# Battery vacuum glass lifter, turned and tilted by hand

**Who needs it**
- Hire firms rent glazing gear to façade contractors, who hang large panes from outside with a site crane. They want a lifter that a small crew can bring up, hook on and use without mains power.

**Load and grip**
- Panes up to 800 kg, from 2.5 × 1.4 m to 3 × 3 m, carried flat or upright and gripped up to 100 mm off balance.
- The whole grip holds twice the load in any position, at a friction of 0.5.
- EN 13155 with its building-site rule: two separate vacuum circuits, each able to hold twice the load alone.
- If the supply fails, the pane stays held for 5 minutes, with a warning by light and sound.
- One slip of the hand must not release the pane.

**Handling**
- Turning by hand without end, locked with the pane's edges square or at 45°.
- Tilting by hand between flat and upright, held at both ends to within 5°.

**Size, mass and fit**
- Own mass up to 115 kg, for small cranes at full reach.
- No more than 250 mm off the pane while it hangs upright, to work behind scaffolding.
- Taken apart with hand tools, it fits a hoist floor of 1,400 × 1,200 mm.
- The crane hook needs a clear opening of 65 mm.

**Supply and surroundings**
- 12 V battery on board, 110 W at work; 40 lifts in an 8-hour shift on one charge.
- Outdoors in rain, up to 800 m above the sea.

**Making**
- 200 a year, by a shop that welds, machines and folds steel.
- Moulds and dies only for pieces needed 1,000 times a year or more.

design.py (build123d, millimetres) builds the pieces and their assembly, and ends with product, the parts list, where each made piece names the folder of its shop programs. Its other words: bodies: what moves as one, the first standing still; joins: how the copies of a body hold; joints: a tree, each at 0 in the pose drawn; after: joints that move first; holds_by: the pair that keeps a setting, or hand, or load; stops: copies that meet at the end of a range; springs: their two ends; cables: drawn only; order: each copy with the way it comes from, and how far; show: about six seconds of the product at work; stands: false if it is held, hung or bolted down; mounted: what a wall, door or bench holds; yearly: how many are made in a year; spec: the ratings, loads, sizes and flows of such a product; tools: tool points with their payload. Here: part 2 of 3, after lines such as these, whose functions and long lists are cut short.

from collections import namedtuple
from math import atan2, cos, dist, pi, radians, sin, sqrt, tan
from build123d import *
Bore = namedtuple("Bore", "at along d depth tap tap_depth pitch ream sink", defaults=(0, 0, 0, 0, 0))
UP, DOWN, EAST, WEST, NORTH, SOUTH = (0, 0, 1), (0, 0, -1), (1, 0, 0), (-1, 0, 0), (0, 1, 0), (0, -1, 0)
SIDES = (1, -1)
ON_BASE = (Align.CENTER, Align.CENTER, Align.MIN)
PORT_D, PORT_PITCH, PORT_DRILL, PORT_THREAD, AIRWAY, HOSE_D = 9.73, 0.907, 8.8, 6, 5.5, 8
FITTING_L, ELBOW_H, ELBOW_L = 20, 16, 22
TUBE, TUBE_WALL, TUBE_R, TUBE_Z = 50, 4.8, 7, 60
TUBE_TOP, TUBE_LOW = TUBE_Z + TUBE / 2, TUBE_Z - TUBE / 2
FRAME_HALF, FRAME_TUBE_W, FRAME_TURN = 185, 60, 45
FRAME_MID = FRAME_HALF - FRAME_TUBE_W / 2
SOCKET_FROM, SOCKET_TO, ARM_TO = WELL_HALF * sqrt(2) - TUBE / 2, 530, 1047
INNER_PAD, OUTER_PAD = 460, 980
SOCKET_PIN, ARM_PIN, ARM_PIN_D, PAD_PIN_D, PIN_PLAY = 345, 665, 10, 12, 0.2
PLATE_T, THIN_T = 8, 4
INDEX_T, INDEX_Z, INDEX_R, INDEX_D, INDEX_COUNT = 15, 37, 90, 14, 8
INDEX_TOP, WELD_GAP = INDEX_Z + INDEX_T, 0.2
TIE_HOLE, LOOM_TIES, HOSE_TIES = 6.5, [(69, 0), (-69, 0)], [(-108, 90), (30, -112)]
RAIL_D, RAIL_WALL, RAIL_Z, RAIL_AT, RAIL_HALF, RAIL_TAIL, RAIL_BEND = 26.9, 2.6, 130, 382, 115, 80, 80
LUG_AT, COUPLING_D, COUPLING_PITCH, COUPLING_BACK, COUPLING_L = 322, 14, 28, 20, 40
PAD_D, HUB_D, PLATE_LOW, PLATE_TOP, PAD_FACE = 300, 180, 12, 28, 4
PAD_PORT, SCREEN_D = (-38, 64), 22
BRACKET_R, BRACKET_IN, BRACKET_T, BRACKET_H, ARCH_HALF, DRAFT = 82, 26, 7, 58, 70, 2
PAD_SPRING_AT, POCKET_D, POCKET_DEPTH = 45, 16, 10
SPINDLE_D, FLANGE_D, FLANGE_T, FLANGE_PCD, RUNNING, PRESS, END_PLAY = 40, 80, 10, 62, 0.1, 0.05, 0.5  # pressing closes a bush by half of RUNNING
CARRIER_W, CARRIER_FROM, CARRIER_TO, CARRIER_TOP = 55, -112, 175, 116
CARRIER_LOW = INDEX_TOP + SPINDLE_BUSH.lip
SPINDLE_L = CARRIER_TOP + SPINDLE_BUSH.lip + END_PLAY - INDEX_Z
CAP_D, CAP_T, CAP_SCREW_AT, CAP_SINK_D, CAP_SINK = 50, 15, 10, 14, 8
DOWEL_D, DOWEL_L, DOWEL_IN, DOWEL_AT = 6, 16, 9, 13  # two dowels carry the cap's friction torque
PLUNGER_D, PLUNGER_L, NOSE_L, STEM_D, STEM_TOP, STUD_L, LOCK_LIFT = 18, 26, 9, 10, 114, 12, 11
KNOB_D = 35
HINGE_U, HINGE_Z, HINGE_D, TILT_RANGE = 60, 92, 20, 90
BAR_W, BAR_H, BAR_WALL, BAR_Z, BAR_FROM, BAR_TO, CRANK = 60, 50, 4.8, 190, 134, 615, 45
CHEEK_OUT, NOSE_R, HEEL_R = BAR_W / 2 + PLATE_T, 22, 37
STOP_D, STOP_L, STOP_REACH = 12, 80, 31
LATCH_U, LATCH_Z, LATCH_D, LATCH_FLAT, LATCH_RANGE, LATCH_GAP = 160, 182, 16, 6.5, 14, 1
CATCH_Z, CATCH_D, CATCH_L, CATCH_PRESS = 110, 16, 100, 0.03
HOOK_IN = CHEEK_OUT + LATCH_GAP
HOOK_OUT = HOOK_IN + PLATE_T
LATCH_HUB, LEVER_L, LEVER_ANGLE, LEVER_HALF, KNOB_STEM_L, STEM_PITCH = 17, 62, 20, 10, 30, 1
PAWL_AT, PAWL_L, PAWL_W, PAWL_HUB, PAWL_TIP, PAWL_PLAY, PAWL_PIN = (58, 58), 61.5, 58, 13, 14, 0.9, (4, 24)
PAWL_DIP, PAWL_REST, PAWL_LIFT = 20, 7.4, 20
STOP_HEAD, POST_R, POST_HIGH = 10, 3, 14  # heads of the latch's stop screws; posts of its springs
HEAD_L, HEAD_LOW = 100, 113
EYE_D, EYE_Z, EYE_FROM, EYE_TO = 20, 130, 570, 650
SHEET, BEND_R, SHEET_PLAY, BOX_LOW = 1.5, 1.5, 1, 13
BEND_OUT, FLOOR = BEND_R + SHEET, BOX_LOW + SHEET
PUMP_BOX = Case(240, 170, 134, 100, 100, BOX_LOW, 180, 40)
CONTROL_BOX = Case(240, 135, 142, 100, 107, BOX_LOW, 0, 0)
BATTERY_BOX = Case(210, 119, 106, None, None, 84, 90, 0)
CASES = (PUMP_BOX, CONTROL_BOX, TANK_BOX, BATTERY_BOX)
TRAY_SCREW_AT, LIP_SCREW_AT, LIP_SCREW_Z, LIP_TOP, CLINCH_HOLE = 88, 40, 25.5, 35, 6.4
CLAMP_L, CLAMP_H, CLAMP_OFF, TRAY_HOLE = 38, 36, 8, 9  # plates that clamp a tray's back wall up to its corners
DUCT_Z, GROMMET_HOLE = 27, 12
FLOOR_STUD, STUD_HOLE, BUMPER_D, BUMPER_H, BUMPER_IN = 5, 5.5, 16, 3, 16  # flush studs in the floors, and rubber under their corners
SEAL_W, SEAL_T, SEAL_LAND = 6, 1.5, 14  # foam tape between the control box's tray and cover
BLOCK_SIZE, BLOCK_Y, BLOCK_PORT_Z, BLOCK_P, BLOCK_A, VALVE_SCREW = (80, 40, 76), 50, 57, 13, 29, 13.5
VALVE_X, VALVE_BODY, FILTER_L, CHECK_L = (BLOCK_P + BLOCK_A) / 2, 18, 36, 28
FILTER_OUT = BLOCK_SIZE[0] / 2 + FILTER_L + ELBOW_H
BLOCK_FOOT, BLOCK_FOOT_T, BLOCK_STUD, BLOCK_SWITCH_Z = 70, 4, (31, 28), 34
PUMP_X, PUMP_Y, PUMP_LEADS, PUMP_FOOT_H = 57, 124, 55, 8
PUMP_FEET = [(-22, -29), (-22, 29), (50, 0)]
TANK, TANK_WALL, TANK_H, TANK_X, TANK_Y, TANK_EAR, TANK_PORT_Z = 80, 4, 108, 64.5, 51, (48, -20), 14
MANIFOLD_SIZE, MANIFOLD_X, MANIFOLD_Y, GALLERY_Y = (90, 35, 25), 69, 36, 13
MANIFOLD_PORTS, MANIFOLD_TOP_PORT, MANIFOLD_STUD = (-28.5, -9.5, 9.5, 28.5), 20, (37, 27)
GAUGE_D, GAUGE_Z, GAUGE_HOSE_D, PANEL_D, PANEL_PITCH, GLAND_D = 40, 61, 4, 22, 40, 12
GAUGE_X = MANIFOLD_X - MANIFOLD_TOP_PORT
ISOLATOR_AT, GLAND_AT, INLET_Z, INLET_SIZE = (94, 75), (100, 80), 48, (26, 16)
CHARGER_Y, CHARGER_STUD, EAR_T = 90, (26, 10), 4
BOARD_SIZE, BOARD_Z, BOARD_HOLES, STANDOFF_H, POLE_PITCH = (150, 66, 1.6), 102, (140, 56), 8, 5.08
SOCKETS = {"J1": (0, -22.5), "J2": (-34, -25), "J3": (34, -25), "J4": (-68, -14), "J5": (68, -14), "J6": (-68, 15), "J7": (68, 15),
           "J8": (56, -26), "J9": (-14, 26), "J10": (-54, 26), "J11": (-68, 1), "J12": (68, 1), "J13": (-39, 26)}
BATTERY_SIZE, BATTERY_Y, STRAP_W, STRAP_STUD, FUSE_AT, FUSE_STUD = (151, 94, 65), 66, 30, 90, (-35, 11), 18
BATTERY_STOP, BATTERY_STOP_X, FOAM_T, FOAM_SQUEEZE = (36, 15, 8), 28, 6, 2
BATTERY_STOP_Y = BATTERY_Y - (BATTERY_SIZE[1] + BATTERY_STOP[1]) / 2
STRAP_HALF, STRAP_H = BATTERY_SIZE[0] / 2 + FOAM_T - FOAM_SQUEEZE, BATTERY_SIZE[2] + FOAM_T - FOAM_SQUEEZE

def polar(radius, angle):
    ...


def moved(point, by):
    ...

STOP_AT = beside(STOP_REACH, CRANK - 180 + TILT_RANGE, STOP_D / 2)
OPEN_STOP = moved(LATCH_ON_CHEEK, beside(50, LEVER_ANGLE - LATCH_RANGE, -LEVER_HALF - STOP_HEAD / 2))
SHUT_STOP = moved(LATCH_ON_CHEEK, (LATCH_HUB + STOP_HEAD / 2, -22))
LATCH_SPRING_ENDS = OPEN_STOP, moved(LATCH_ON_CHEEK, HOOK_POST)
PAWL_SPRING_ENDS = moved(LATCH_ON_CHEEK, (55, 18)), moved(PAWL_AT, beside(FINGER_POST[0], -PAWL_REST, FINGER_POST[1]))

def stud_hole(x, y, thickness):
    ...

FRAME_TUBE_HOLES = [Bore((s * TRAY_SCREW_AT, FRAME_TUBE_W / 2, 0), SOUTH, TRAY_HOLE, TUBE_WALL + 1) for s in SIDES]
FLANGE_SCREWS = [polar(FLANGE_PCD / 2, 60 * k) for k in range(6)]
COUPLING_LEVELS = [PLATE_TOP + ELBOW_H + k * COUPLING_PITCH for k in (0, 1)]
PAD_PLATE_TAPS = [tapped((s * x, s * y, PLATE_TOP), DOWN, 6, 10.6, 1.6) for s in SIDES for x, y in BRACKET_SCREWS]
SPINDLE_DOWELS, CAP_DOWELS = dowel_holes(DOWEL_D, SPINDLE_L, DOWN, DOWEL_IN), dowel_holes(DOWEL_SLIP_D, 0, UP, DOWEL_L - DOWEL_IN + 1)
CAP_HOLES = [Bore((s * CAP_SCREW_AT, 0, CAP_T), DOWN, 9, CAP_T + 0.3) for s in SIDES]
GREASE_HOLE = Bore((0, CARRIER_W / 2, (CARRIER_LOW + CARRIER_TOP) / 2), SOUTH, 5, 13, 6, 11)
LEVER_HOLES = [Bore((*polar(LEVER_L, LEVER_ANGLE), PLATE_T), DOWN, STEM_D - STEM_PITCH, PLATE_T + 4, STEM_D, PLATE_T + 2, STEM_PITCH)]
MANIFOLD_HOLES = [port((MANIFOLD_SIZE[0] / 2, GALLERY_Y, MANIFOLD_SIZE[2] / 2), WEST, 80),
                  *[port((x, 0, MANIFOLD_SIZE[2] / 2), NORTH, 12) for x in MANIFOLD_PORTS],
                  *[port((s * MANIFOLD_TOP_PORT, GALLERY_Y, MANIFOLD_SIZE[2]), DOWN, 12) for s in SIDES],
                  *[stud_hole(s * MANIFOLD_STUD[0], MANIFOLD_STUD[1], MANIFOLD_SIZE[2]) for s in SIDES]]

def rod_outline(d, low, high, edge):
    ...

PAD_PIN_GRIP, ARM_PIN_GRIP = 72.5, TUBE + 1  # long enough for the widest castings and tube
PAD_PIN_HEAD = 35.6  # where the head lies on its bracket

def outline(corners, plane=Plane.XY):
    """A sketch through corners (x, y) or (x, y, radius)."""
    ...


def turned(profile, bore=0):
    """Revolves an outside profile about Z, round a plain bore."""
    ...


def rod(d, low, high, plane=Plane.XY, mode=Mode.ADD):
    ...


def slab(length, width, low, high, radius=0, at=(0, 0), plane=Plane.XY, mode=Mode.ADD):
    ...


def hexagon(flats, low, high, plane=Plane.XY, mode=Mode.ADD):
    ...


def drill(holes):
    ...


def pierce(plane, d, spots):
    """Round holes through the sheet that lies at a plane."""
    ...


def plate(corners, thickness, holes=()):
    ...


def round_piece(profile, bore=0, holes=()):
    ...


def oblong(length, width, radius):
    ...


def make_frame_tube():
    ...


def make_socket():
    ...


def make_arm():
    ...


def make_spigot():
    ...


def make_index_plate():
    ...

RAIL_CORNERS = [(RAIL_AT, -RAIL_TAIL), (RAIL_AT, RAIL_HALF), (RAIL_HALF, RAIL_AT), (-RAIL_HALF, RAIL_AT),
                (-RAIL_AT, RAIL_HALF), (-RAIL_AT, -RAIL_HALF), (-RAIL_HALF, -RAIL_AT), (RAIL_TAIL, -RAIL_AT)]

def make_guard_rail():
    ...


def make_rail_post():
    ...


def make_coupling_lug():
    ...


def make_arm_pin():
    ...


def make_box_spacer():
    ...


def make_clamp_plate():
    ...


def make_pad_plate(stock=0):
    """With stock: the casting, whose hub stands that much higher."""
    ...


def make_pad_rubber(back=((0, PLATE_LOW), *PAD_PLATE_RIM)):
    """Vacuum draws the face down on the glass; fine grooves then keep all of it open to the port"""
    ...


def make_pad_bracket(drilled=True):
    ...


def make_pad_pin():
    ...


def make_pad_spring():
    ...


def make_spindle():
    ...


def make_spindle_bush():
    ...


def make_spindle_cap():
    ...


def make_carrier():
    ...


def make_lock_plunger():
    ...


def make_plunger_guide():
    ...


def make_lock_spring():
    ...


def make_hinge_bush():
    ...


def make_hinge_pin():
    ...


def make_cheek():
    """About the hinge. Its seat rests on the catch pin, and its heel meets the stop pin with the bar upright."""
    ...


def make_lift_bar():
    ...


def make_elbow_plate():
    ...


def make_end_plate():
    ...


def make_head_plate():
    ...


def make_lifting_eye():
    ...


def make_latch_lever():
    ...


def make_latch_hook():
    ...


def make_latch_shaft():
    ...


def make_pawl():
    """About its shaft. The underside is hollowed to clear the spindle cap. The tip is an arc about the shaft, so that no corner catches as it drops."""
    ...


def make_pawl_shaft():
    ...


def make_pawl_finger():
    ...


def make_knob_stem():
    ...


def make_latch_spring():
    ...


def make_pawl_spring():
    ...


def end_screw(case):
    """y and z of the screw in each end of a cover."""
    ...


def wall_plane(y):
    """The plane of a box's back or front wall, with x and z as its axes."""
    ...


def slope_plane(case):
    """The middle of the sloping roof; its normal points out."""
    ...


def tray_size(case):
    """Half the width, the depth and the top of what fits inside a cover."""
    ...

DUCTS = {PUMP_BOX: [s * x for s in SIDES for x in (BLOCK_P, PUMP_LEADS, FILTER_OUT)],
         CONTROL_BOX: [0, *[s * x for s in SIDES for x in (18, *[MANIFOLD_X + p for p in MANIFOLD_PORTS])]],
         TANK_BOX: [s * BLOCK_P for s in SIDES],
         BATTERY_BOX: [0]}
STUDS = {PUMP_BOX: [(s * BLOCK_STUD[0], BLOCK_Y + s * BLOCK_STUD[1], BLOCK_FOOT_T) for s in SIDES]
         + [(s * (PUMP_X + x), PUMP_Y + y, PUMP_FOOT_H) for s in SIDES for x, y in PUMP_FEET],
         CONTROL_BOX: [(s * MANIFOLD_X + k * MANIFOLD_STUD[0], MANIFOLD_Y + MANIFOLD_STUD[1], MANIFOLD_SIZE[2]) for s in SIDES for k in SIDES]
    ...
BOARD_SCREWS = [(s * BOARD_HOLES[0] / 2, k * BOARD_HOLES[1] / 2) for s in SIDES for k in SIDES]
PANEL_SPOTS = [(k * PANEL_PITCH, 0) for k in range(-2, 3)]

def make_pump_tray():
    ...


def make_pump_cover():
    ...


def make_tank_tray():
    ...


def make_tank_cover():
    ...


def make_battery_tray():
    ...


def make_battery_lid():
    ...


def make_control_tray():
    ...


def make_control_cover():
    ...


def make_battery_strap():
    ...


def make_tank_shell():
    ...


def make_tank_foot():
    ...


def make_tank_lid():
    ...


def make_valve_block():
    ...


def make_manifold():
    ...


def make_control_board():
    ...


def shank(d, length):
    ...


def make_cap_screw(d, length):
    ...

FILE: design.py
def make_button_screw(d, length):
    head, high, key = {3: (5.6, 2.4, 2), 5: (9.5, 2.75, 3), 8: (14, 4.4, 5)}[d]
    with BuildPart() as part:
        turned([*shank(d, length), (head / 2, 0), (head / 2, 0.2 * high), (0.43 * head, 0.55 * high), (0.23 * head, high)])
        hexagon(key, 0.4 * high, high, mode=Mode.SUBTRACT)
    return part.part


def make_hex_bolt(d, length):
    flats, high = {8: (13, 5.3), 10: (16, 6.4)}[d]
    with BuildPart() as part:
        turned(shank(d, length))
        hexagon(flats, 0, high)
    return part.part


def make_washer(bore, outside, thickness):
    return round_piece([(outside / 2, 0), (outside / 2, thickness)], bore)


def make_nut(d, flats, high):
    with BuildPart() as part:
        hexagon(flats, 0, high)
        rod(d, 0, high, mode=Mode.SUBTRACT)
    return part.part


def make_e_clip(groove, outside, thickness):
    with BuildPart() as part:
        turned([(outside / 2, 0), (outside / 2, thickness)], groove)
        slab(outside, 0.85 * groove, 0, thickness, at=(outside / 2, 0), mode=Mode.SUBTRACT)
    return part.part


def make_grooved_pin(d, length):
    with BuildPart() as part:
        turned(rod_outline(d, 0, length, d / 10))
        rod(d + PRESS, length / 3, 2 * length / 3)  # the three ridges as they lie in the hole
    return part.part


def make_dowel(d, length):
    return round_piece(rod_outline(d, 0, length, d / 10))


def make_clinch_stud(length):
    r = FLOOR_STUD / 2
    return round_piece([(r, 0), (r, length - 0.6), (r - 0.6, length)])


def make_lock_nut():
    with BuildPart() as part:
        hexagon(8, 0, 4.7)
        turned([(3.75, 4.7), (3.2, 6.2)])
        rod(FLOOR_STUD, 0, 6.2, mode=Mode.SUBTRACT)
    return part.part


def make_bumper():
    return round_piece([(0.42 * BUMPER_D, -BUMPER_H), (BUMPER_D / 2, 0)])


def make_cover_seal():
    """One run of tape: over the back wall, down and along both ends, and across the front. The cover squeezes it by a third."""
    half, depth, top = tray_size(CONTROL_BOX)
    low, rear, t = LIP_TOP - SEAL_W, (SEAL_LAND - SEAL_W) / 2, SEAL_T
    with BuildPart() as part:
        for plane, start, end, across in ((wall_plane(rear), low, top, NORTH), (Plane.XY.offset(low), rear, depth, UP)):
            side = [(half, end), (half, start), (half + t, start), (half + t, end + t, 2)]
            extrude(outline(side + [(-x, *rest) for x, *rest in side[::-1]], plane), SEAL_W, dir=across)
    return part.part


def make_inlet_cap():
    with BuildPart() as part:
        for grown, low, high in ((1.2, -SHEET - 1.2, -SHEET), (0, -SHEET, 0), (6, 0, 2)):
            slab(INLET_SIZE[0] + grown, INLET_SIZE[1] + grown, low, high, 4 + grown / 2)
        slab(14, 3, 2, 7, 1)
    return part.part


def make_clinch_nut():
    return round_piece([(CLINCH_HOLE / 2, -0.9), (CLINCH_HOLE / 2, 0), (4.35, 0), (4.35, 2)], 5)


def make_grommet(bore):
    r = GROMMET_HOLE / 2
    return round_piece([(r + 0.5, -1.5), (r + 1.5, 0), (r, 0), (r, SHEET), (r + 1.5, SHEET), (r + 0.5, SHEET + 1.5)], bore)


def make_ball_knob():
    with BuildPart() as part:
        with Locations((0, 0, KNOB_D / 2 - 2)):
            Sphere(KNOB_D / 2)
        split(bisect_by=Plane.XY)
        rod(8, 0, STUD_L + 3, mode=Mode.SUBTRACT)
    return part.part


def make_tube_plug():
    inside = TUBE - 2 * TUBE_WALL  # the ribs as they lie in the tube
    with BuildPart() as part:
        slab(TUBE, TUBE, 0, 3, TUBE_R)
        slab(inside, inside, -14, 0, 3)
        slab(inside - 5, inside - 5, -14, 0, 2, mode=Mode.SUBTRACT)
    return part.part


def make_rail_cap():
    r, grip = RAIL_D / 2, RAIL_D / 2 - RAIL_WALL + 0.05  # the ribs as they lie in the tube
    return round_piece([(grip - 1, -12), (grip, -9), (grip, 0), (r, 0), (r, 6, 5)])


def make_tie(width, level):
    """A split foot whose barb snaps over the index plate, and a band round the lines that lie at that level."""
    r, high = TIE_HOLE / 2, INDEX_Z - 5 - level + HOSE_D / 2
    with BuildPart() as part:
        turned([(r - 0.1, 0), (r - 0.1, INDEX_T + 0.1), (r + 0.5, INDEX_T + 0.1), (r - 1, INDEX_T + 2.5)])
        slab(2, 2 * TIE_HOLE, 1, INDEX_T + 3, mode=Mode.SUBTRACT)
        rod(12, -4.5, 0)
        for grown, mode in ((2.4, Mode.ADD), (0, Mode.SUBTRACT)):
            slab(width + grown, high + grown, -2.4, 2.4, 4 + grown / 2, (0, -5 - high / 2), Plane.XZ, mode)
    return part.part


def make_grease_nipple():
    with BuildPart() as part:
        turned([*shank(6, 5), (2.2, 3), (2.2, 7), (3.2, 9), (2, 11)], 1.5)
        hexagon(7, 0, 3)
    return part.part


def make_spring_post(high):
    """The spring's hook goes through the eye in its flattened tip."""
    with BuildPart() as part:
        turned([*shank(2 * POST_R, 7), (POST_R, high - 4)])
        hexagon(8, 0, 3)
        slab(2 * POST_R, 2, high - 4, high + POST_R)
        rod(3, -2, 2, Plane((0, 0, high), z_dir=NORTH), Mode.SUBTRACT)
    return part.part


def make_port_screen():
    with BuildPart() as part:
        nipple(13, 3)
        rod(7, -PORT_THREAD, 1.5, mode=Mode.SUBTRACT)
        pierce(Plane.XY.offset(1), 1.8, [(0, 0), *[polar(2.3, 60 * k) for k in range(6)]])
    return part.part


def nipple(flats=14, high=5):
    turned(shank(PORT_D, PORT_THREAD))
    hexagon(flats, 0, high)


def make_straight_fitting(length=FITTING_L):
    with BuildPart() as part:
        nipple()
        turned([(6.5, 5), (6.5, length - 3), (5.5, length - 3), (5.5, length - 1.5), (7, length - 1.5), (7, length)])
        rod(AIRWAY, -PORT_THREAD, length, mode=Mode.SUBTRACT)
        rod(HOSE_D, length - 12, length, mode=Mode.SUBTRACT)
    return part.part


def hose_branch(hose_d):
    branch = Plane((0, 0, ELBOW_H), z_dir=EAST)
    rod(13, -7, ELBOW_L - 2, branch)
    rod(14, ELBOW_L - 2, ELBOW_L, branch)
    rod(AIRWAY, -PORT_THREAD, ELBOW_H, mode=Mode.SUBTRACT)
    rod(hose_d, -4, ELBOW_L, branch, Mode.SUBTRACT)


def make_elbow(hose_d=HOSE_D):
    with BuildPart() as part:
        nipple()
        rod(11, 5, ELBOW_H)
        hose_branch(hose_d)
    return part.part


def make_banjo_elbow():
    """Its hollow bolt is tightened from above with a hexagon key."""
    top = ELBOW_H + 12
    with BuildPart() as part:
        turned([*shank(PORT_D, PORT_THREAD), (7.5, 0), (7.5, top - 4), (6.5, top - 4), (6.5, top)])
        hexagon(5, top - 4, top, mode=Mode.SUBTRACT)
        hose_branch(HOSE_D)
    return part.part


def make_port_plug():
    with BuildPart() as part:
        turned(shank(PORT_D, PORT_THREAD))
        hexagon(5, -4, 0, mode=Mode.SUBTRACT)
    return part.part


def make_coupling():
    r = COUPLING_D / 2
    with BuildPart() as part:
        turned([(6, -COUPLING_BACK), (6, -PLATE_T), (r, -PLATE_T), (r, 10), (8.5, 10), (8.5, 28), (6, 28), (6, COUPLING_L)])
        hexagon(17, 0, 6)
        rod(HOSE_D, -COUPLING_BACK, COUPLING_L, mode=Mode.SUBTRACT)
    return part.part


def make_filter():
    bowl = Plane((0, 0, 22), z_dir=SOUTH)
    with BuildPart() as part:
        nipple(high=8)
        slab(28, 24, 8, FILTER_L, 3)
        hexagon(24, 12, 28, bowl)
        rod(20, 28, 36, bowl)
        rod(AIRWAY, -PORT_THREAD, FILTER_L, mode=Mode.SUBTRACT)
        rod(PORT_D, FILTER_L - 8, FILTER_L, mode=Mode.SUBTRACT)
    return part.part


def make_release_valve():
    with BuildPart() as part:
        slab(38, 38, 0, VALVE_BODY, 3)
        turned([(14, VALVE_BODY), (14, 27), (12, 27), (12, 28), (14, 28), (14, 37)])  # grip coil and release coil
        hexagon(12, 37, 40)
        drill([Bore((k * VALVE_SCREW, k * VALVE_SCREW, 0), UP, 4.5, VALVE_BODY) for k in SIDES])
        slab(BLOCK_A - BLOCK_P + 7, 7, 0, 8, 3, mode=Mode.SUBTRACT)
    return part.part


PUMP_INLET, MOTOR_R, MOTOR_Z, CRANK_X = (-5, 0, 64), 21, 32, 19


def make_pump():
    """Rubber feet, foot plate, motor, crank case, two opposed diaphragm heads, and the bridge that joins them in series, with inlet and exhaust."""
    with BuildPart() as part:
        for x, y in PUMP_FEET:
            rod(12, 0, PUMP_FOOT_H, Plane((x, y, 0)))
        extrude(outline([(-29, -35.5, 5), (-15, -35.5, 5), (56.5, -7, 5), (56.5, 7, 5), (-15, 35.5, 5), (-29, 35.5, 5)], Plane.XY.offset(3)), 2, dir=UP)
        rod(2 * MOTOR_R, -52, 0, Plane((0, 0, MOTOR_Z), z_dir=EAST))
        slab(44, 44, 5, 54, 4, (CRANK_X, 0))
        for s in SIDES:
            head = Plane((CRANK_X, 0, MOTOR_Z), EAST, (0, s, 0))
            for size, low, high in ((46, 22, 26), (42, 26, 28), (46, 28, 36)):
                slab(size, size, low, high, 8, plane=head)
            with Locations(head.offset(36)), GridLocations(32, 32, 2, 2):
                Cylinder(3.5, 2.5, align=ON_BASE)
        slab(20, 70, 54, 72, 4, (CRANK_X, 0))
        rod(10, 72, 77, Plane((CRANK_X, 0, 0)))
        rod(4, 66, 77, Plane((CRANK_X, 0, 0)), Mode.SUBTRACT)
        rod(12, 0, 15, Plane(PUMP_INLET, z_dir=EAST))
        rod(HOSE_D, 0, 12, Plane(PUMP_INLET, z_dir=EAST), Mode.SUBTRACT)
        drill([stud_hole(x, y, PUMP_FOOT_H) for x, y in PUMP_FEET])
    return part.part


SWITCH_D, SWITCH_H = 16, 28
SWITCH_LEAD = (SWITCH_D / 2, 0, 14)


def make_vacuum_switch():
    """Sensor body with its setting button; the lead leaves at the side."""
    with BuildPart() as part:
        nipple(high=6)
        turned([(SWITCH_D / 2, 6), (SWITCH_D / 2, SWITCH_H - 1, 1), (2.5, SWITCH_H - 1), (2.5, SWITCH_H)])
        rod(3, -PORT_THREAD, 8, mode=Mode.SUBTRACT)
    return part.part


GAUGE_L, PANEL_L = 36, 32


def make_gauge():
    r = GAUGE_D / 2
    with BuildPart() as part:
        turned([(6.5, -GAUGE_L), (6.5, -22), (r, -22), (r, 0), (r + 3, 0), (r + 2, 5), (r - 1, 5), (r - 1, 3)])
        slab(1.5, 18, 3, 4, at=(0, 6))
        rod(GAUGE_HOSE_D, -GAUGE_L, -24, mode=Mode.SUBTRACT)
    return part.part


def make_panel_device(face_d, face_h, handle=False):
    """A 22 mm lamp, buzzer, meter, button or switch: threaded barrel, bezel and face."""
    with BuildPart() as part:
        turned([(PANEL_D / 2, -PANEL_L), (PANEL_D / 2, 0), (14.5, 0), (14.5, 3), (face_d / 2, 3), (face_d / 2, face_h, 1.5)])
        if handle:
            slab(6, 24, face_h, face_h + 7, 2)
    return part.part


def make_gland():
    with BuildPart() as part:
        turned([(GLAND_D / 2, -8), (GLAND_D / 2, 5.5), (8.4, 5.5), (8.4, 16), (6, 22)])
        hexagon(15, 0, 3.5)
        rod(6, -8, 22, mode=Mode.SUBTRACT)
    return part.part


CHARGER_SIZE = (36, 78, 48)


def ears(x, y=0):
    slab(2 * x + 12, 13, 0, EAR_T, 4, (0, y))
    drill([stud_hole(s * x, y, EAR_T) for s in SIDES])


def make_charger():
    with BuildPart() as part:
        slab(*CHARGER_SIZE[:2], 0, CHARGER_SIZE[2], 3)
        slab(20, 11, 0, 16, 5, (0, INLET_Z - FLOOR), wall_plane(CHARGER_SIZE[1] / 2), Mode.SUBTRACT)  # IEC 60320 C8 inlet
        ears(*CHARGER_STUD)
    return part.part


TERMINALS = [(56, -BATTERY_SIZE[1] / 2 - 4, z) for z in (50, 15)]


def make_battery():
    """Lies on its side; 6.3 mm tabs, plus uppermost."""
    with BuildPart() as part:
        Box(*BATTERY_SIZE, align=ON_BASE)
        fillet(part.edges().filter_by(Axis.Y), 3)
        for x, y, z in TERMINALS:
            slab(12, 6, z - 3.15, z + 3.15, at=(x + 6, y + 1))
    return part.part


def make_strap_foam():
    return plate(oblong(50, STRAP_W - 5, 1), FOAM_T)


FUSE_L, FUSE_LEADS = 22, 22


def make_fuse_holder():
    with BuildPart() as part:
        slab(FUSE_L, 13, 0, 28, 2)
        slab(19, 5, 28, 40, 1)
        ears(FUSE_STUD)
    return part.part


PENDANT_SIZE, PENDANT_TAIL = (150, 56, 24), 130


def make_pendant():
    length, width, high = PENDANT_SIZE
    with BuildPart() as part:
        slab(length, width, 0, high, 18)
        fillet(part.edges().group_by(Axis.Z)[-1], 6)
        for x in (-25, 25):
            rod(24, high, high + 3, Plane((x, 0, 0)))
        with Locations(Plane((2 - length / 2, 0, high / 2), z_dir=WEST)):
            Cone(11, 8, PENDANT_TAIL + 2 - length / 2, align=ON_BASE)
    return part.part


# ---------------------------------------------------------------- where the copies stand


def facing(at, way, x_dir=None):
    """The place of a piece whose own z points that way."""
    return Plane(at, x_dir=x_dir, z_dir=way).location


HUB = Rot(0, 0, FRAME_TURN)  # x along the lift bar, y along its hinge
RIGHT, BACK, LEFT, FRONT = QUARTERS = [Rot(0, 0, 90 * k) for k in range(4)]
ARMS = (RIGHT, LEFT)
# Each pad: its socket, its distance from the spindle, and the side of the tube that its hose is on
PAD_SEATS = [(RIGHT, INNER_PAD, 1), (BACK, INNER_PAD, -1), (LEFT, INNER_PAD, 1), (FRONT, INNER_PAD, -1), (RIGHT, OUTER_PAD, 1), (LEFT, OUTER_PAD, 1)]
PADS = [q * Pos(x, 0, 0) * Rot(0, 0, 90 - 90 * s) for q, x, s in PAD_SEATS]
BOX = {case: HUB * Rot(0, 0, case.turn) * Pos(0, FRAME_HALF + case.off, 0) for case in CASES}
IN_PUMP, IN_CONTROL, IN_TANK, IN_BATTERY = BOX.values()
BLOCK = IN_PUMP * Pos(0, BLOCK_Y, FLOOR)
TANKS = [IN_TANK * Pos(s * TANK_X, TANK_Y, FLOOR) * Rot(0, 0, 90 - 90 * s) for s in SIDES]
MANIFOLDS = [IN_CONTROL * Pos(s * MANIFOLD_X, MANIFOLD_Y, FLOOR) for s in SIDES]
BOARD = IN_CONTROL * facing((0, STANDOFF_H, BOARD_Z), NORTH, WEST)
PANEL = [IN_CONTROL * slope_plane(CONTROL_BOX).location * Pos(*spot) for spot in PANEL_SPOTS]
BEHIND = Pos(0, 0, -SHEET) * Rot(180, 0, 0)
PAD_PINS = [pad * facing((0, -PAD_PIN_HEAD, TUBE_Z), NORTH, DOWN) for pad in PADS]
ARM_PINS = [facing((s * x, -TUBE / 2, TUBE_Z), NORTH, DOWN) for s in SIDES for x in (SOCKET_PIN, ARM_PIN)]
SPRING_V = HOOK_OUT + POST_HIGH


def upright(u, v, z):
    """A plate that stands along the lift bar, with its thickness from v toward -v."""
    return HUB * facing((u, v, z), SOUTH, EAST)


def both_ends(u, v, z):
    return [HUB * facing((u, s * v, z), (0, s, 0)) for s in SIDES]


def on_cheek(point, v):
    return Vector(HINGE_U + point[0], v, HINGE_Z + point[1])


def spring_places(ends):
    """A tension spring's anchor on the far cheek, its post on the plate that it pulls, and the spring itself."""
    anchor, post = ends
    pull = (on_cheek(post, 0) - on_cheek(anchor, 0)).normalized()
    return (HUB * facing(on_cheek(anchor, CHEEK_OUT), NORTH, pull), HUB * facing(on_cheek(post, HOOK_OUT), NORTH, pull),
            HUB * facing(on_cheek(anchor, SPRING_V) + pull * POST_R, pull))


def floor_studs(case, long=False):
    return [BOX[case] * Pos(x, y, BOX_LOW) for x, y, grip in STUDS[case] if (grip > PLATE_T) == long]


def on_front(x, z):
    return IN_CONTROL * facing((x, CONTROL_BOX.depth, z), NORTH, WEST)


def cover_screws(case):
    ends = [facing((s * case.width / 2, *end_screw(case)), (s, 0, 0)) for s in SIDES]
    front = [facing((s * LIP_SCREW_AT, case.depth, LIP_SCREW_Z), NORTH) for s in SIDES if case.skirt == BOX_LOW]
    return [BOX[case] * at for at in ends + front]


def clamps(case, y):
    """At a tray's two screws, with the long end toward the corner if there is room for it."""
    turn = 1 if case.width / 2 > TRAY_SCREW_AT + CLAMP_OFF + CLAMP_L / 2 else -1
    return [BOX[case] * facing((s * TRAY_SCREW_AT, y, TUBE_Z), NORTH, (s * turn, 0, 0)) for s in SIDES]


FRAME_TUBES = [HUB * q * Pos(0, FRAME_MID, TUBE_Z) for q in QUARTERS]
LEVER = upright(LATCH_U, -HOOK_IN, LATCH_Z)
KNOB_STEM = LEVER * Pos(LEVER_HOLES[0].at)
PAWL = upright(*on_cheek(PAWL_AT, 0)) * Rot(0, 0, -PAWL_REST)
SPRING_ANCHORS, SPRING_POSTS, TENSION_SPRINGS = zip(spring_places(LATCH_SPRING_ENDS), spring_places(PAWL_SPRING_ENDS))
PLUNGER = HUB * Pos(-INDEX_R, 0, INDEX_TOP)
FILTERS = [BLOCK * facing((s * BLOCK_SIZE[0] / 2, 0, BLOCK_PORT_Z), (s, 0, 0), (0, s, 0)) for s in SIDES]
VALVES = [BLOCK * Pos(s * VALVE_X, 0, BLOCK_SIZE[2]) for s in SIDES]
GAUGES = [on_front(s * GAUGE_X, GAUGE_Z) for s in SIDES]
GLAND = IN_CONTROL * facing((-CONTROL_BOX.width / 2, *GLAND_AT), WEST)
COVER_SCREWS = [at for case in CASES for at in cover_screws(case)]

AT = {
    "Frame tube": FRAME_TUBES,
    "Weld nut": [at * facing(hole.at, SOUTH, EAST) * Pos(0, 0, TUBE_WALL) for at in FRAME_TUBES for hole in FRAME_TUBE_HOLES],
    "Loom tie": [HUB * Pos(*p, INDEX_Z) for p in LOOM_TIES],
    "Hose tie": [HUB * Pos(*p, INDEX_Z) * Rot(0, 0, 90) for p in HOSE_TIES],
    "Socket": [q * Pos(SOCKET_TO, 0, TUBE_Z) for q in QUARTERS],
    "Index plate": [HUB * Pos(0, 0, INDEX_Z)],
    "Rail post": [q * Pos(RAIL_AT, 0, TUBE_TOP) for q in QUARTERS],
    "Guard rail": [Pos(0, 0, RAIL_Z)],
    "Rail cap": [facing((*RAIL_CORNERS[0], RAIL_Z), SOUTH), facing((*RAIL_CORNERS[-1], RAIL_Z), EAST)],
    "Coupling lug": [q * facing((LUG_AT - PLATE_T * (s > 0), s * TUBE / 2, TUBE_Z), (s, 0, 0), (0, s, 0)) for q, x, s in PAD_SEATS[:4]],
    "Coupling": [q * facing((LUG_AT, s * PAD_PORT[1], COUPLING_LEVELS[x == OUTER_PAD]), EAST, NORTH) for q, x, s in PAD_SEATS],
    "Spigot": [q * Pos(SOCKET_TO, 0, TUBE_Z) for q in ARMS],
    "Arm": [q * Pos(SOCKET_TO, 0, TUBE_Z) for q in ARMS],
    "Tube plug": [q * facing((ARM_TO, 0, TUBE_Z), EAST, NORTH) for q in ARMS],
    "Arm pin": ARM_PINS,
    "Arm pin clip": [at * Pos(0, 0, ARM_PIN_GRIP) for at in ARM_PINS],
    "Pad plate": PADS,
    "Pad rubber": PADS,
    "Port screen": [pad * facing((*PAD_PORT, PLATE_LOW), DOWN) for pad in PADS],
    "Pad elbow": [pad * facing((*PAD_PORT, PLATE_TOP), UP, WEST if x == OUTER_PAD else NORTH) for pad, (q, x, s) in zip(PADS, PAD_SEATS)],
    "Pad bracket": [pad * half * Pos(0, 0, PLATE_TOP) for pad in PADS for half in ARMS],
    "Bracket screw": [pad * Pos(hole.at) * Pos(0, 0, BRACKET_T) for pad in PADS for hole in PAD_PLATE_TAPS],
    "Pad spring": [pad * Pos(s * PAD_SPRING_AT, 0, PLATE_TOP - POCKET_DEPTH) for pad in PADS for s in SIDES],
    "Pad pin": PAD_PINS,
    "Pad pin clip": [at * Pos(0, 0, PAD_PIN_GRIP) for at in PAD_PINS],
    "Spindle": [HUB * Pos(0, 0, INDEX_Z)],
    "Flange screw": [HUB * facing((*p, INDEX_Z - FLANGE_T), DOWN) for p in FLANGE_SCREWS],
    "Spindle cap": [HUB * Pos(0, 0, INDEX_Z + SPINDLE_L)],
    "Cap dowel": [HUB * Pos(hole.at) * Pos(0, 0, INDEX_Z - DOWEL_IN) for hole in SPINDLE_DOWELS],
    "Cap screw": [HUB * Pos(hole.at) * Pos(0, 0, INDEX_Z + SPINDLE_L - CAP_SINK) for hole in CAP_HOLES],
    "Carrier": [HUB],
    "Spindle bush": [facing((0, 0, CARRIER_LOW), UP), facing((0, 0, CARRIER_TOP), DOWN)],
    "Hinge bush": both_ends(HINGE_U, -CARRIER_W / 2, HINGE_Z),
    "Catch pin": [upright(LATCH_U, CATCH_L / 2, CATCH_Z)],
    "Stop pin": [upright(HINGE_U + STOP_AT[0], STOP_L / 2, HINGE_Z + STOP_AT[1])],
    "Grease nipple": [HUB * facing(GREASE_HOLE.at, NORTH)],
    "Lock plunger": [PLUNGER],
    "Lock spring": [PLUNGER * Pos(0, 0, PLUNGER_L)],
    "Plunger guide": [HUB * Pos(-INDEX_R, 0, CARRIER_TOP)],
    "Ball knob": [PLUNGER * Pos(0, 0, STEM_TOP), KNOB_STEM * Pos(0, 0, KNOB_STEM_L)],
    "Lift bar": [HUB * Pos(0, 0, BAR_Z)],
    "Cheek": [upright(HINGE_U, v, HINGE_Z) for v in (CHEEK_OUT, -BAR_W / 2)],
    "Elbow plate": [HUB * Pos(BAR_FROM, 0, BAR_Z) * Rot(0, -CRANK, 0)],
    "End plate": [HUB * facing((BAR_TO, 0, BAR_Z), EAST, NORTH)],
    "Head plate": [upright(BAR_TO, v, HEAD_LOW) for v in (CHEEK_OUT, -BAR_W / 2)],
    "Lifting eye": [HUB * Pos(EYE_TO, 0, EYE_Z)],
    "Hinge pin": [upright(HINGE_U, 0, HINGE_Z)],
    "Hinge washer": both_ends(HINGE_U, CHEEK_OUT, HINGE_Z),
    "Hinge bolt": both_ends(HINGE_U, CHEEK_OUT + 2.5, HINGE_Z),
    "Latch shaft": [upright(LATCH_U, 0, LATCH_Z)],
    "Latch lever": [LEVER],
    "Latch hook": [upright(LATCH_U, HOOK_OUT, LATCH_Z)],
    "Latch washer": [*both_ends(LATCH_U, HOOK_OUT, LATCH_Z), PAWL * facing((0, 0, -HOOK_OUT), DOWN)],
    "Latch bolt": [*both_ends(LATCH_U, HOOK_OUT + 2, LATCH_Z), PAWL * facing((0, 0, -HOOK_OUT - 2), DOWN)],
    "Knob stem": [KNOB_STEM],
    "Latch stop": [both_ends(*on_cheek(OPEN_STOP, CHEEK_OUT))[1], *both_ends(*on_cheek(SHUT_STOP, CHEEK_OUT))],
    "Pawl": [PAWL],
    "Pawl shaft": [PAWL * Rot(0, 180, 0)],
    "Pawl pin": [PAWL * facing((0, -PAWL_PIN[1] / 2, 0), NORTH)],
    "Pawl finger": [PAWL * Pos(0, 0, -HOOK_OUT)],
    "Spring anchor": SPRING_ANCHORS,
    "Spring post": SPRING_POSTS,
    "Latch spring": TENSION_SPRINGS[:1],
    "Pawl spring": TENSION_SPRINGS[1:],
    "Pump tray": [IN_PUMP],
    "Pump cover": [IN_PUMP],
    "Control tray": [IN_CONTROL],
    "Control cover": [IN_CONTROL],
    "Tank tray": [IN_TANK],
    "Tank cover": [IN_TANK],
    "Battery tray": [IN_BATTERY],
    "Battery lid": [IN_BATTERY],
    "Box spacer": clamps(PUMP_BOX, -PUMP_BOX.off),
    "Clamp plate": [at for case in CASES for at in clamps(case, SHEET)],
    "Spacer screw": clamps(PUMP_BOX, SHEET + THIN_T),
    "Tray screw": [at for case in CASES[1:] for at in clamps(case, SHEET + THIN_T)],
    "Cover screw": COVER_SCREWS,
    "Cover nut": [at * Pos(0, 0, -SHEET - SHEET_PLAY) * BEHIND for at in COVER_SCREWS],
    "Floor stud": [at for case in CASES for at in floor_studs(case)],
    "Manifold stud": floor_studs(CONTROL_BOX, long=True),
    "Floor nut": [BOX[case] * Pos(x, y, FLOOR + grip) for case in CASES for x, y, grip in STUDS[case]],
    "Bumper": [BOX[case] * Pos(s * (case.width / 2 - BUMPER_IN), y, BOX_LOW) for case in CASES for s in SIDES for y in (BUMPER_IN, case.depth - BUMPER_IN)],
    "Cover seal": [IN_CONTROL],
    "Inlet cap": [on_front(0, INLET_Z)],
    "Grommet": [BOX[case] * facing((x, 0, DUCT_Z), NORTH) for case in CASES for x in DUCTS[case]],
    "Blind grommet": [IN_BATTERY * facing((s * TRAY_SCREW_AT, BATTERY_BOX.depth - 2 * SHEET - SHEET_PLAY, TUBE_Z), NORTH) for s in SIDES],
    "Pump": [IN_PUMP * Pos(s * PUMP_X, PUMP_Y, FLOOR) * Rot(0, 0, 90 - 90 * s) for s in SIDES],
    "Valve block": [BLOCK],
    "Release valve": VALVES,
    "Valve screw": [at * Pos(k * VALVE_SCREW, k * VALVE_SCREW, VALVE_BODY) for at in VALVES for k in SIDES],
    "Check valve": [BLOCK * facing((s * BLOCK_P, BLOCK_SIZE[1] / 2, BLOCK_PORT_Z), NORTH) for s in SIDES],
    "Block fitting": [BLOCK * facing((s * BLOCK_P, -BLOCK_SIZE[1] / 2, DUCT_Z - FLOOR), SOUTH) for s in SIDES],
    "Filter": FILTERS,
    "Filter elbow": [at * facing((0, 0, FILTER_L), UP, SOUTH) for at in FILTERS],
    "Tank foot": [TANKS[0], TANKS[1] * Pos(0, 0, PLATE_T) * Rot(180, 0, 0)],
    "Tank shell": [at * Pos(0, 0, PLATE_T) for at in TANKS],

    "Tank lid": [at * Pos(0, 0, PLATE_T + TANK_H) for at in TANKS],
    "Tank elbow": [at * facing((-TANK / 2, 0, PLATE_T + TANK_PORT_Z), WEST, (0, -s, 0)) for at, s in zip(TANKS, SIDES)],
    "Manifold": MANIFOLDS,
    "Manifold fitting": [at * facing(hole.at, SOUTH) for at in MANIFOLDS for hole in MANIFOLD_HOLES[1:5]],
    "Port plug": [at * facing(MANIFOLD_HOLES[0].at, EAST) for at in MANIFOLDS],
    "Gauge elbow": [at * facing((-s * MANIFOLD_TOP_PORT, GALLERY_Y, MANIFOLD_SIZE[2]), UP, NORTH) for at, s in zip(MANIFOLDS, SIDES)],
    "Vacuum switch": [at * facing((s * MANIFOLD_TOP_PORT, GALLERY_Y, MANIFOLD_SIZE[2]), UP, (-s, 0, 0)) for at, s in zip(MANIFOLDS, SIDES)],
    "Pump switch": [BLOCK * facing((s * BLOCK_P, BLOCK_SIZE[1] / 2, BLOCK_SWITCH_Z), NORTH, (s, 0, 0)) for s in SIDES],
    "Charger": [IN_CONTROL * Pos(0, CHARGER_Y, FLOOR)],
    "Control board": [BOARD],
    "Standoff": [BOARD * Pos(*p, -STANDOFF_H) for p in BOARD_SCREWS],
    "Board screw": [BOARD * Pos(*p, BOARD_SIZE[2]) for p in BOARD_SCREWS],
    "Gauge": GAUGES,
    "Gauge nut": [at * BEHIND for at in GAUGES],
    "Red lamp": [PANEL[0]],
    "Green lamp": [PANEL[1]],
    "Voltmeter": [PANEL[2]],
    "Buzzer": [PANEL[3]],
    "Enable button": [PANEL[4]],
    "Isolator": [on_front(*ISOLATOR_AT)],
    "Panel nut": [at * BEHIND for at in (*PANEL, on_front(*ISOLATOR_AT))],
    "Gland": [GLAND],
    "Gland nut": [GLAND * BEHIND],
    "Battery": [IN_BATTERY * Pos(0, BATTERY_Y, FLOOR)],
    "Battery strap": [IN_BATTERY * Pos(0, BATTERY_Y, FLOOR)],
    "Battery stop": [IN_BATTERY * Pos(BATTERY_STOP_X, BATTERY_STOP_Y, FLOOR)],
    "Strap foam": [IN_BATTERY * at * Pos(0, 0, -FOAM_T) for s in SIDES for at in
                   (Pos(s * 35, BATTERY_Y, FLOOR + STRAP_H), facing((s * STRAP_HALF, BATTERY_Y, FLOOR + STRAP_H / 2), (s, 0, 0), UP))],
    "Fuse holder": [IN_BATTERY * Pos(*FUSE_AT, FLOOR)],
    "Pendant": [IN_PUMP * Pos(-15, 88, PUMP_BOX.top) * Rot(0, 0, 212)],
}


def placed(piece, name):
    return [at * piece for at in AT[name]]


# ---------------------------------------------------------------- hoses and cables


def spot(place, *point):
    return (place * Pos(*point)).position


def spots(place, *points):
    return [spot(place, *p) for p in points]


def way(place, direction):
    return spot(place, *direction) - place.position


def run(corners, radius, body="frame"):
    """Points and directions along straight lines between corners, each corner rounded to the radius where there is room."""
    ways = [(b - a).normalized() for a, b in zip(corners, corners[1:])]
    points = [[body, corners[0], ways[0]]]
    cuts = [0, *[radius * tan(radians(a.get_angle(b)) / 2) for a, b in zip(ways, ways[1:])], 0]
    room = [min(1, (b - a).length / max(p + q, 0.1)) for a, b, p, q in zip(corners, corners[1:], cuts, cuts[1:])]
    for k in range(1, len(ways)):
        cut = cuts[k] * min(room[k - 1], room[k])
        points += [[body, corners[k] - ways[k - 1] * cut, ways[k - 1]], [body, corners[k] + ways[k] * cut, ways[k]]]
    points.append([body, corners[-1], ways[-1]])
    return [p for p, following in zip(points, points[1:]) if (following[1] - p[1]).length > 0.5] + points[-1:]


def hose(corners, d=HOSE_D):
    return {"d": d, "finish": "black plastic", "through": run(corners, HOSE_BEND * d / HOSE_D)}


def lead(d, corners, colour="black", radius=0):
    return {"d": d, "finish": f"{colour} rubber", "through": run(corners, radius or 3.5 * d)}


HOSE_BEND, LOW_Z = 25, DUCT_Z - HOSE_D - 1  # lines that cross others under the frame dip to LOW_Z
COIL_R, COIL_TURNS, COIL_FROM, COIL_TO = 24, 14, (425, 105, 72), (850, 105, 52)


def pad_hose(k):
    """From a coupling to its pad: looped to an inner pad, coiled to an outer one."""
    q, x, s = PAD_SEATS[k]
    start, end = spot(AT["Coupling"][k], 0, 0, COUPLING_L), spot(AT["Pad elbow"][k], ELBOW_L, 0, ELBOW_H)
    level = COUPLING_LEVELS[0]
    if x == OUTER_PAD:
        first, step = Vector(COIL_FROM), (Vector(COIL_TO) - Vector(COIL_FROM)) / (6 * COIL_TURNS)
        through = [["frame", start, way(q, EAST)]]
        for i in range(6 * COIL_TURNS + 1):
            centre, angle = first + step * i, 90 - 60 * i
            through.append(["frame", spot(q, *(centre + Vector(0, *polar(COIL_R, angle)))), way(q, step + Vector(0, *polar(COIL_R * pi / 3, angle - 90))).normalized()])
        _, last, heading = through[-1]
        through += run([last, last + heading * 28, *spots(q, (895, 132, level), (895, PAD_PORT[1], level)), end], HOSE_BEND)[1:]
    else:
        loop = [(392, 64), (366, 178), (422, 178)] if s > 0 else [(385, -64), (430, -135), (498, -135)]
        through = run([start, *[spot(q, *p, level) for p in loop], end], HOSE_BEND)
    through[-1][0] = f"pad {k + 1}"
    return {"d": HOSE_D, "finish": "#e8eef2 plastic" if x == OUTER_PAD else "black plastic", "through": through}


def manifold_port(k):
    return spot(AT["Manifold fitting"][k], 0, 0, FITTING_L)


def supply_hose(fitting, k, *under):
    """From a manifold, under the frame and up beside a socket to the coupling of pad k."""
    q, x, s = PAD_SEATS[k]
    level = COUPLING_LEVELS[x == OUTER_PAD]
    climb = [(212, 8, DUCT_Z), (250, 40, DUCT_Z), (280, 64, level)] if x == OUTER_PAD else [(225, 0, DUCT_Z), (258, s * 30, DUCT_Z), (283, s * 64, level)]
    return hose([manifold_port(fitting), *spots(HUB, *under), *spots(q, *climb), spot(AT["Coupling"][k], 0, 0, -COUPLING_BACK)])


def to_socket(name, rise=26, pole=0):
    """Straight down into a socket; each pole of J1 has a lead of its own."""
    x, y = SOCKETS[name]
    return spots(BOARD, *[(x, y + pole * POLE_PITCH, BOARD_SIZE[2] + z) for z in (rise, 2)])


def service_loop(start, side, k, end):
    """The k-th hairpin under the control box's roof, between two values of x: the cover lifts clear before anything is unplugged."""
    return [spot(IN_CONTROL, x, y, 88 + 5 * k) for x, y in ((start, 72), (side * 106, 72), (side * 106, 50), (end, 50))]


# Circuit 1 holds the back pad and the right and left inner pads; circuit 2 the front pad and both outer pads: each has a pair astride the spindle.
# Each runs: pad, coupling, manifold with alarm switch and gauge, filter, release valve, tank with pump switch, check valve, pump.
# The pumps stop at -84 kPa and start again at -80; the alarm sounds from -77. They reach -84 up to 1000 m above the sea.
# At -77 kPa a pad pulls 5.3 kN inside SEALED_D. Six hold 4.0 times the rated load lying flat, and 2.0 times upright at a friction of 0.5.
# One circuit alone holds 1.35 times flat and 0.9 to 1.0 times upright: where EN 13155 asks twice the load of each, that is 360 kg.
HOSES = [
    *[pad_hose(k) for k in range(len(PADS))],
    supply_hose(3, 1, (97.5, 110, DUCT_Z), (159, 110, DUCT_Z)),
    supply_hose(2, 0, (78.5, 90, DUCT_Z), (100, -100, DUCT_Z)),
    supply_hose(0, 2, (40.5, 165, DUCT_Z), (40.5, 100, LOW_Z), (-60, 90, LOW_Z), (-135, 90, LOW_Z), (-135, 142, LOW_Z)),
    supply_hose(4, 5, (-97.5, 125, DUCT_Z), (-135, 125, DUCT_Z)),
    supply_hose(5, 3, (-78.5, 90, DUCT_Z), (-100, -100, DUCT_Z)),
    supply_hose(7, 4, (-40.5, 90, DUCT_Z), (-62, 20, DUCT_Z), (-62, -60, DUCT_Z), (-62, -112, LOW_Z), (90, -112, LOW_Z), (138, -124, LOW_Z)),
    *[hose([spot(AT["Filter elbow"][1 - k], ELBOW_L, 0, ELBOW_H), *spots(IN_PUMP, (-s * FILTER_OUT, BLOCK_Y, DUCT_Z - 3), (-s * FILTER_OUT, 10, DUCT_Z)),
            *spots(HUB, (s * FILTER_OUT, -170, DUCT_Z), (s * 74, 20, DUCT_Z), (s * 59.5, 100, DUCT_Z)), manifold_port((1, 6)[k])]) for k, s in enumerate(SIDES)],
    *[hose([spot(AT["Check valve"][k], 0, 0, CHECK_L), spot(IN_PUMP, s * BLOCK_P, PUMP_Y, FLOOR + BLOCK_PORT_Z + 6), spot(AT["Pump"][k], *PUMP_INLET)]) for k, s in enumerate(SIDES)],
    *[hose([spot(AT["Block fitting"][k], 0, 0, FITTING_L), *spots(HUB, (-s * BLOCK_P, -115, DUCT_Z), (-s * BLOCK_P, s * 8 - 68, LOW_Z), (100 - s * 5, s * 8 - 68, LOW_Z),
            (145 - s * 5, s * BLOCK_P, DUCT_Z)), spot(IN_TANK, -s * BLOCK_P, 8, DUCT_Z), spot(AT["Tank elbow"][1 - k], ELBOW_L, 0, ELBOW_H)]) for k, s in enumerate(SIDES)],
    # The gauges' lines lie in loops that let the control cover come off.
    *[hose([spot(AT["Gauge elbow"][k], ELBOW_L, 0, ELBOW_H),
            *spots(IN_CONTROL, (s * GAUGE_X, 84, 55.5), (s * 104, 80, 55.5), (s * 104, 80, 22), (s * 24, 86, 22), (s * 24, 86, GAUGE_Z), (s * GAUGE_X, 86, GAUGE_Z)),
            spot(GAUGES[k], 0, 0, -GAUGE_L)], GAUGE_HOSE_D) for k, s in enumerate(SIDES)],
]

HANK = facing((-100, -490, 100), (0.25, -0.8, 0.55), (0.8, 0.25, 0))  # the pendant's spare cable
FUSE_Z, SWITCH_DUCT_Z = FLOOR + FUSE_LEADS, DUCT_Z + 2.9  # a pump switch's lead lies on those of its pump and valve
ISOLATOR_IN, ISOLATOR_OUT, ISOLATOR_CHARGE, ISOLATOR_STANDBY = (spots(AT["Isolator"][0], (x, y, -PANEL_L - 16), (x, y, -PANEL_L))
                                                                 for x, y in ((6, 0), (-6, 0), (3, -5), (0, 6)))
LEADS = [
    lead(3, [spot(AT["Battery"][0], *TERMINALS[0]), *spots(IN_BATTERY, (-70, 13, 64.5), (-70, FUSE_AT[1], FUSE_Z), (FUSE_AT[0] - FUSE_L / 2, FUSE_AT[1], FUSE_Z))], "red"),
    lead(3, [*spots(IN_BATTERY, (FUSE_AT[0] + FUSE_L / 2, FUSE_AT[1], FUSE_Z), (-16, FUSE_AT[1], FUSE_Z), (-1.7, 16, DUCT_Z), (-1.7, -40, DUCT_Z)),
             *spots(HUB, (-105, 40, LOW_Z), (1.7, 60, LOW_Z), (1.7, 88, DUCT_Z)), *spots(IN_CONTROL, (1.7, 44, DUCT_Z), (-6, 44, 66)),
             *service_loop(88, -1, 0, -6)[::-1], *ISOLATOR_IN], "red"),
    lead(3, [spot(AT["Battery"][0], *TERMINALS[1]), *spots(IN_BATTERY, (44, 15, FUSE_Z), (16, 15, FUSE_Z), (1.7, 16, DUCT_Z), (1.7, -38, DUCT_Z)),
             *spots(HUB, (-106, 44, LOW_Z), (-1.7, 64, LOW_Z), (-1.7, 88, DUCT_Z)), spot(IN_CONTROL, -1.7, 35, DUCT_Z), *to_socket("J1")]),
    lead(3, [*ISOLATOR_OUT[::-1], *service_loop(100, -1, 1, -14), *to_socket("J1", 20, -1)], "red"),
    lead(3, [*spots(AT["Charger"][0], (-10, -8, CHARGER_SIZE[2]), (-10, -8, CHARGER_SIZE[2] + 10)),
             *spots(IN_CONTROL, (-100, 82, 70), (-100, 104, 72), (30, 104, 72), (60, 84, 70)), *ISOLATOR_CHARGE], "red"),
    lead(3, [*spots(AT["Charger"][0], (0, -30, CHARGER_SIZE[2]), (0, -30, CHARGER_SIZE[2] + 10)), *to_socket("J1", pole=1)]),
    lead(3, [*ISOLATOR_STANDBY[::-1], *service_loop(94, -1, 7, 25), *to_socket("J13")]),
    *[lead(4.5, [*spots(IN_PUMP, (-s * 35, PUMP_Y - MOTOR_R, FLOOR + MOTOR_Z), (-s * 35, 96, FLOOR + MOTOR_Z), (-s * 42, 86, 38), (-s * (PUMP_LEADS - 2), 68, DUCT_Z)),
                 *spots(HUB, (s * (PUMP_LEADS - 2), -170, DUCT_Z), (s * 47, 20, DUCT_Z), (s * 16, 90, DUCT_Z)), spot(IN_CONTROL, s * 16, 35, DUCT_Z), *to_socket(name)])
      for s, name in zip(SIDES, ("J2", "J3"))],
    *[lead(3.5, [*spots(IN_PUMP, (-s * (VALVE_X + 14), BLOCK_Y, 122), (-s * (PUMP_LEADS + 2.3), BLOCK_Y, 122), (-s * (PUMP_LEADS + 2.3), 22, 105), (-s * (PUMP_LEADS + 2.3), 22, DUCT_Z)),
                 *spots(HUB, (s * (PUMP_LEADS + 2.3), -170, DUCT_Z), (s * 52, 21, DUCT_Z), (s * 20.3, 92, DUCT_Z)), *spots(IN_CONTROL, (s * 20.3, 24, DUCT_Z), (s * 24, 28, 55)), *to_socket(name)])
      for s, name in zip(SIDES, ("J4", "J5"))],
    *[lead(3, [*spots(at, SWITCH_LEAD, moved(SWITCH_LEAD, (24, 0, 0))), *spots(IN_PUMP, (-s * 44, 36, 44), (-s * (PUMP_LEADS + 0.4), 10, SWITCH_DUCT_Z)),
               *spots(HUB, (s * (PUMP_LEADS + 0.4), -170, SWITCH_DUCT_Z), (s * 49.5, 20.5, SWITCH_DUCT_Z), (s * 18.4, 91, SWITCH_DUCT_Z)),
               *spots(IN_CONTROL, (s * 18.4, 17, SWITCH_DUCT_Z), (s * 22, 21, 55), (s * 50, 36, 80)), *to_socket(name)])
      for at, s, name in zip(AT["Pump switch"][::-1], SIDES, ("J11", "J12"))],
    *[lead(3, [*spots(at, SWITCH_LEAD, moved(SWITCH_LEAD, (12, 0, 0))), spot(IN_CONTROL, s * 72, 42, 85), *to_socket(name)])
      for at, s, name in zip(AT["Vacuum switch"], SIDES, ("J6", "J7"))],
    *[lead(3, [*spots(at, (0, 0, -PANEL_L), (0, 0, -PANEL_L - 14)), *service_loop(x, 1 if x < 0 else -1, k, -SOCKETS[name][0]), *to_socket(name)])
      for k, at, (x, y), name in zip(range(2, 7), PANEL, PANEL_SPOTS, ("J9", "J9", "J9", "J9", "J10"))],
    lead(6, [*to_socket("J8", 50)[::-1], *spots(IN_CONTROL, (55, 58, GLAND_AT[1]), (55, *GLAND_AT), (-175, *GLAND_AT)),
             *map(Vector, [(-372, 50, 95), (-420, 25, 100), (-450, -50, 104), (-480, -150, 60), (-430, -340, 12), (-310, -490, 12), (-190, -520, 40)]),
             *[spot(HANK, *polar(52, 45 * i - 90), 0.9 * i) for i in range(25)],
             *map(Vector, [(-10, -545, 110), (90, -480, 150)]),
             *spots(AT["Pendant"][0], (-PENDANT_TAIL - 25, 0, PENDANT_SIZE[2] / 2), (-PENDANT_TAIL, 0, PENDANT_SIZE[2] / 2))], radius=150),
]

if __name__ == "__main__":
    assembly = Compound(children=[
        *placed(make_frame_tube(), "Frame tube"),  # Frame tube
        *placed(make_socket(), "Socket"),  # Socket
        *placed(make_index_plate(), "Index plate"),  # Index plate
        *placed(make_rail_post(), "Rail post"),  # Rail post
        *placed(make_guard_rail(), "Guard rail"),  # Guard rail
        *placed(make_coupling_lug(), "Coupling lug"),  # Coupling lug
        *placed(make_spigot(), "Spigot"),  # Spigot
        *placed(make_arm(), "Arm"),  # Arm
        *placed(make_arm_pin(), "Arm pin"),  # Arm pin
        *placed(make_pad_plate(), "Pad plate"),  # Pad plate
        *placed(make_pad_rubber(), "Pad rubber"),  # Pad rubber
        *placed(make_pad_bracket(), "Pad bracket"),  # Pad bracket
        *placed(make_pad_spring(), "Pad spring"),  # Pad spring
        *placed(make_pad_pin(), "Pad pin"),  # Pad pin
        *placed(make_spindle(), "Spindle"),  # Spindle
        *placed(make_spindle_cap(), "Spindle cap"),  # Spindle cap
        *placed(make_carrier(), "Carrier"),  # Carrier
        *placed(make_spindle_bush(), "Spindle bush"),  # Spindle bush
        *placed(make_hinge_bush(), "Hinge bush"),  # Hinge bush
        *placed(make_lock_plunger(), "Lock plunger"),  # Lock plunger
        *placed(make_lock_spring(), "Lock spring"),  # Lock spring
        *placed(make_plunger_guide(), "Plunger guide"),  # Plunger guide
        *placed(make_lift_bar(), "Lift bar"),  # Lift bar
        *placed(make_cheek(), "Cheek"),  # Cheek
        *placed(make_elbow_plate(), "Elbow plate"),  # Elbow plate
        *placed(make_end_plate(), "End plate"),  # End plate
        *placed(make_head_plate(), "Head plate"),  # Head plate
        *placed(make_lifting_eye(), "Lifting eye"),  # Lifting eye
        *placed(make_hinge_pin(), "Hinge pin"),  # Hinge pin
        *placed(make_latch_shaft(), "Latch shaft"),  # Latch shaft
        *placed(make_latch_lever(), "Latch lever"),  # Latch lever
        *placed(make_latch_hook(), "Latch hook"),  # Latch hook
        *placed(make_knob_stem(), "Knob stem"),  # Knob stem
        *placed(make_latch_spring(), "Latch spring"),  # Latch spring
        *placed(make_pawl(), "Pawl"),  # Pawl
        *placed(make_pawl_shaft(), "Pawl shaft"),  # Pawl shaft
        *placed(make_pawl_finger(), "Pawl finger"),  # Pawl finger
        *placed(make_pawl_spring(), "Pawl spring"),  # Pawl spring
        *placed(make_pump_tray(), "Pump tray"),  # Pump tray
        *placed(make_pump_cover(), "Pump cover"),  # Pump cover
        *placed(make_control_tray(), "Control tray"),  # Control tray
        *placed(make_control_cover(), "Control cover"),  # Control cover
        *placed(make_tank_tray(), "Tank tray"),  # Tank tray
        *placed(make_tank_cover(), "Tank cover"),  # Tank cover
        *placed(make_battery_tray(), "Battery tray"),  # Battery tray
        *placed(make_battery_lid(), "Battery lid"),  # Battery lid
        *placed(make_battery_strap(), "Battery strap"),  # Battery strap
        *placed(make_box_spacer(), "Box spacer"),  # Box spacer
        *placed(make_clamp_plate(), "Clamp plate"),  # Clamp plate
        *placed(make_nut(8, 14, 6.5), "Weld nut"),  # Weld nut
        *placed(make_tie(49, DUCT_Z), "Loom tie"),  # Loom tie
        *placed(make_tie(9, LOW_Z), "Hose tie"),  # Hose tie
        *placed(make_strap_foam(), "Strap foam"),  # Strap foam
        *placed(make_tank_foot(), "Tank foot"),  # Tank foot
        *placed(make_tank_shell(), "Tank shell"),  # Tank shell
        *placed(make_tank_lid(), "Tank lid"),  # Tank lid
        *placed(make_valve_block(), "Valve block"),  # Valve block
        *placed(make_manifold(), "Manifold"),  # Manifold
        *placed(make_control_board(), "Control board"),  # Control board
        *placed(make_coupling(), "Coupling"),  # Coupling
        *placed(make_rail_cap(), "Rail cap"),  # Rail cap
        *placed(make_tube_plug(), "Tube plug"),  # Tube plug
        *placed(make_e_clip(8, 16, 1), "Arm pin clip"),  # Arm pin clip
        *placed(make_e_clip(9, 18.5, 1.1), "Pad pin clip"),  # Pad pin clip
        *placed(make_port_screen(), "Port screen"),  # Port screen
        *placed(make_banjo_elbow(), "Pad elbow"),  # Pad elbow
        *placed(make_cap_screw(6, 16), "Bracket screw"),  # Bracket screw
        *placed(make_cap_screw(8, 25), "Flange screw"),  # Flange screw
        *placed(make_cap_screw(8, 25), "Cap screw"),  # Cap screw
        *placed(make_dowel(DOWEL_D, DOWEL_L), "Cap dowel"),  # Cap dowel
        *placed(make_dowel(CATCH_D, CATCH_L), "Catch pin"),  # Catch pin
        *placed(make_grooved_pin(*PAWL_PIN), "Pawl pin"),  # Pawl pin
        *placed(make_grooved_pin(STOP_D, STOP_L), "Stop pin"),  # Stop pin
        *placed(make_grease_nipple(), "Grease nipple"),  # Grease nipple
        *placed(make_ball_knob(), "Ball knob"),  # Ball knob
        *placed(make_washer(10.5, 30, 2.5), "Hinge washer"),  # Hinge washer
        *placed(make_hex_bolt(10, 20), "Hinge bolt"),  # Hinge bolt
        *placed(make_washer(8.4, 24, 2), "Latch washer"),  # Latch washer
        *placed(make_hex_bolt(8, 16), "Latch bolt"),  # Latch bolt
        *placed(make_spring_post(POST_HIGH), "Spring post"),  # Spring post
        *placed(make_spring_post(SPRING_V - CHEEK_OUT), "Spring anchor"),  # Spring anchor
        *placed(make_cap_screw(6, 6), "Latch stop"),  # Latch stop
        *placed(make_cap_screw(8, 60), "Spacer screw"),  # Spacer screw
        *placed(make_button_screw(8, 20), "Tray screw"),  # Tray screw
        *placed(make_button_screw(5, 8), "Cover screw"),  # Cover screw
        *placed(make_clinch_nut(), "Cover nut"),  # Cover nut
        *placed(make_clinch_stud(18), "Floor stud"),  # Floor stud
        *placed(make_clinch_stud(35), "Manifold stud"),  # Manifold stud
        *placed(make_lock_nut(), "Floor nut"),  # Floor nut
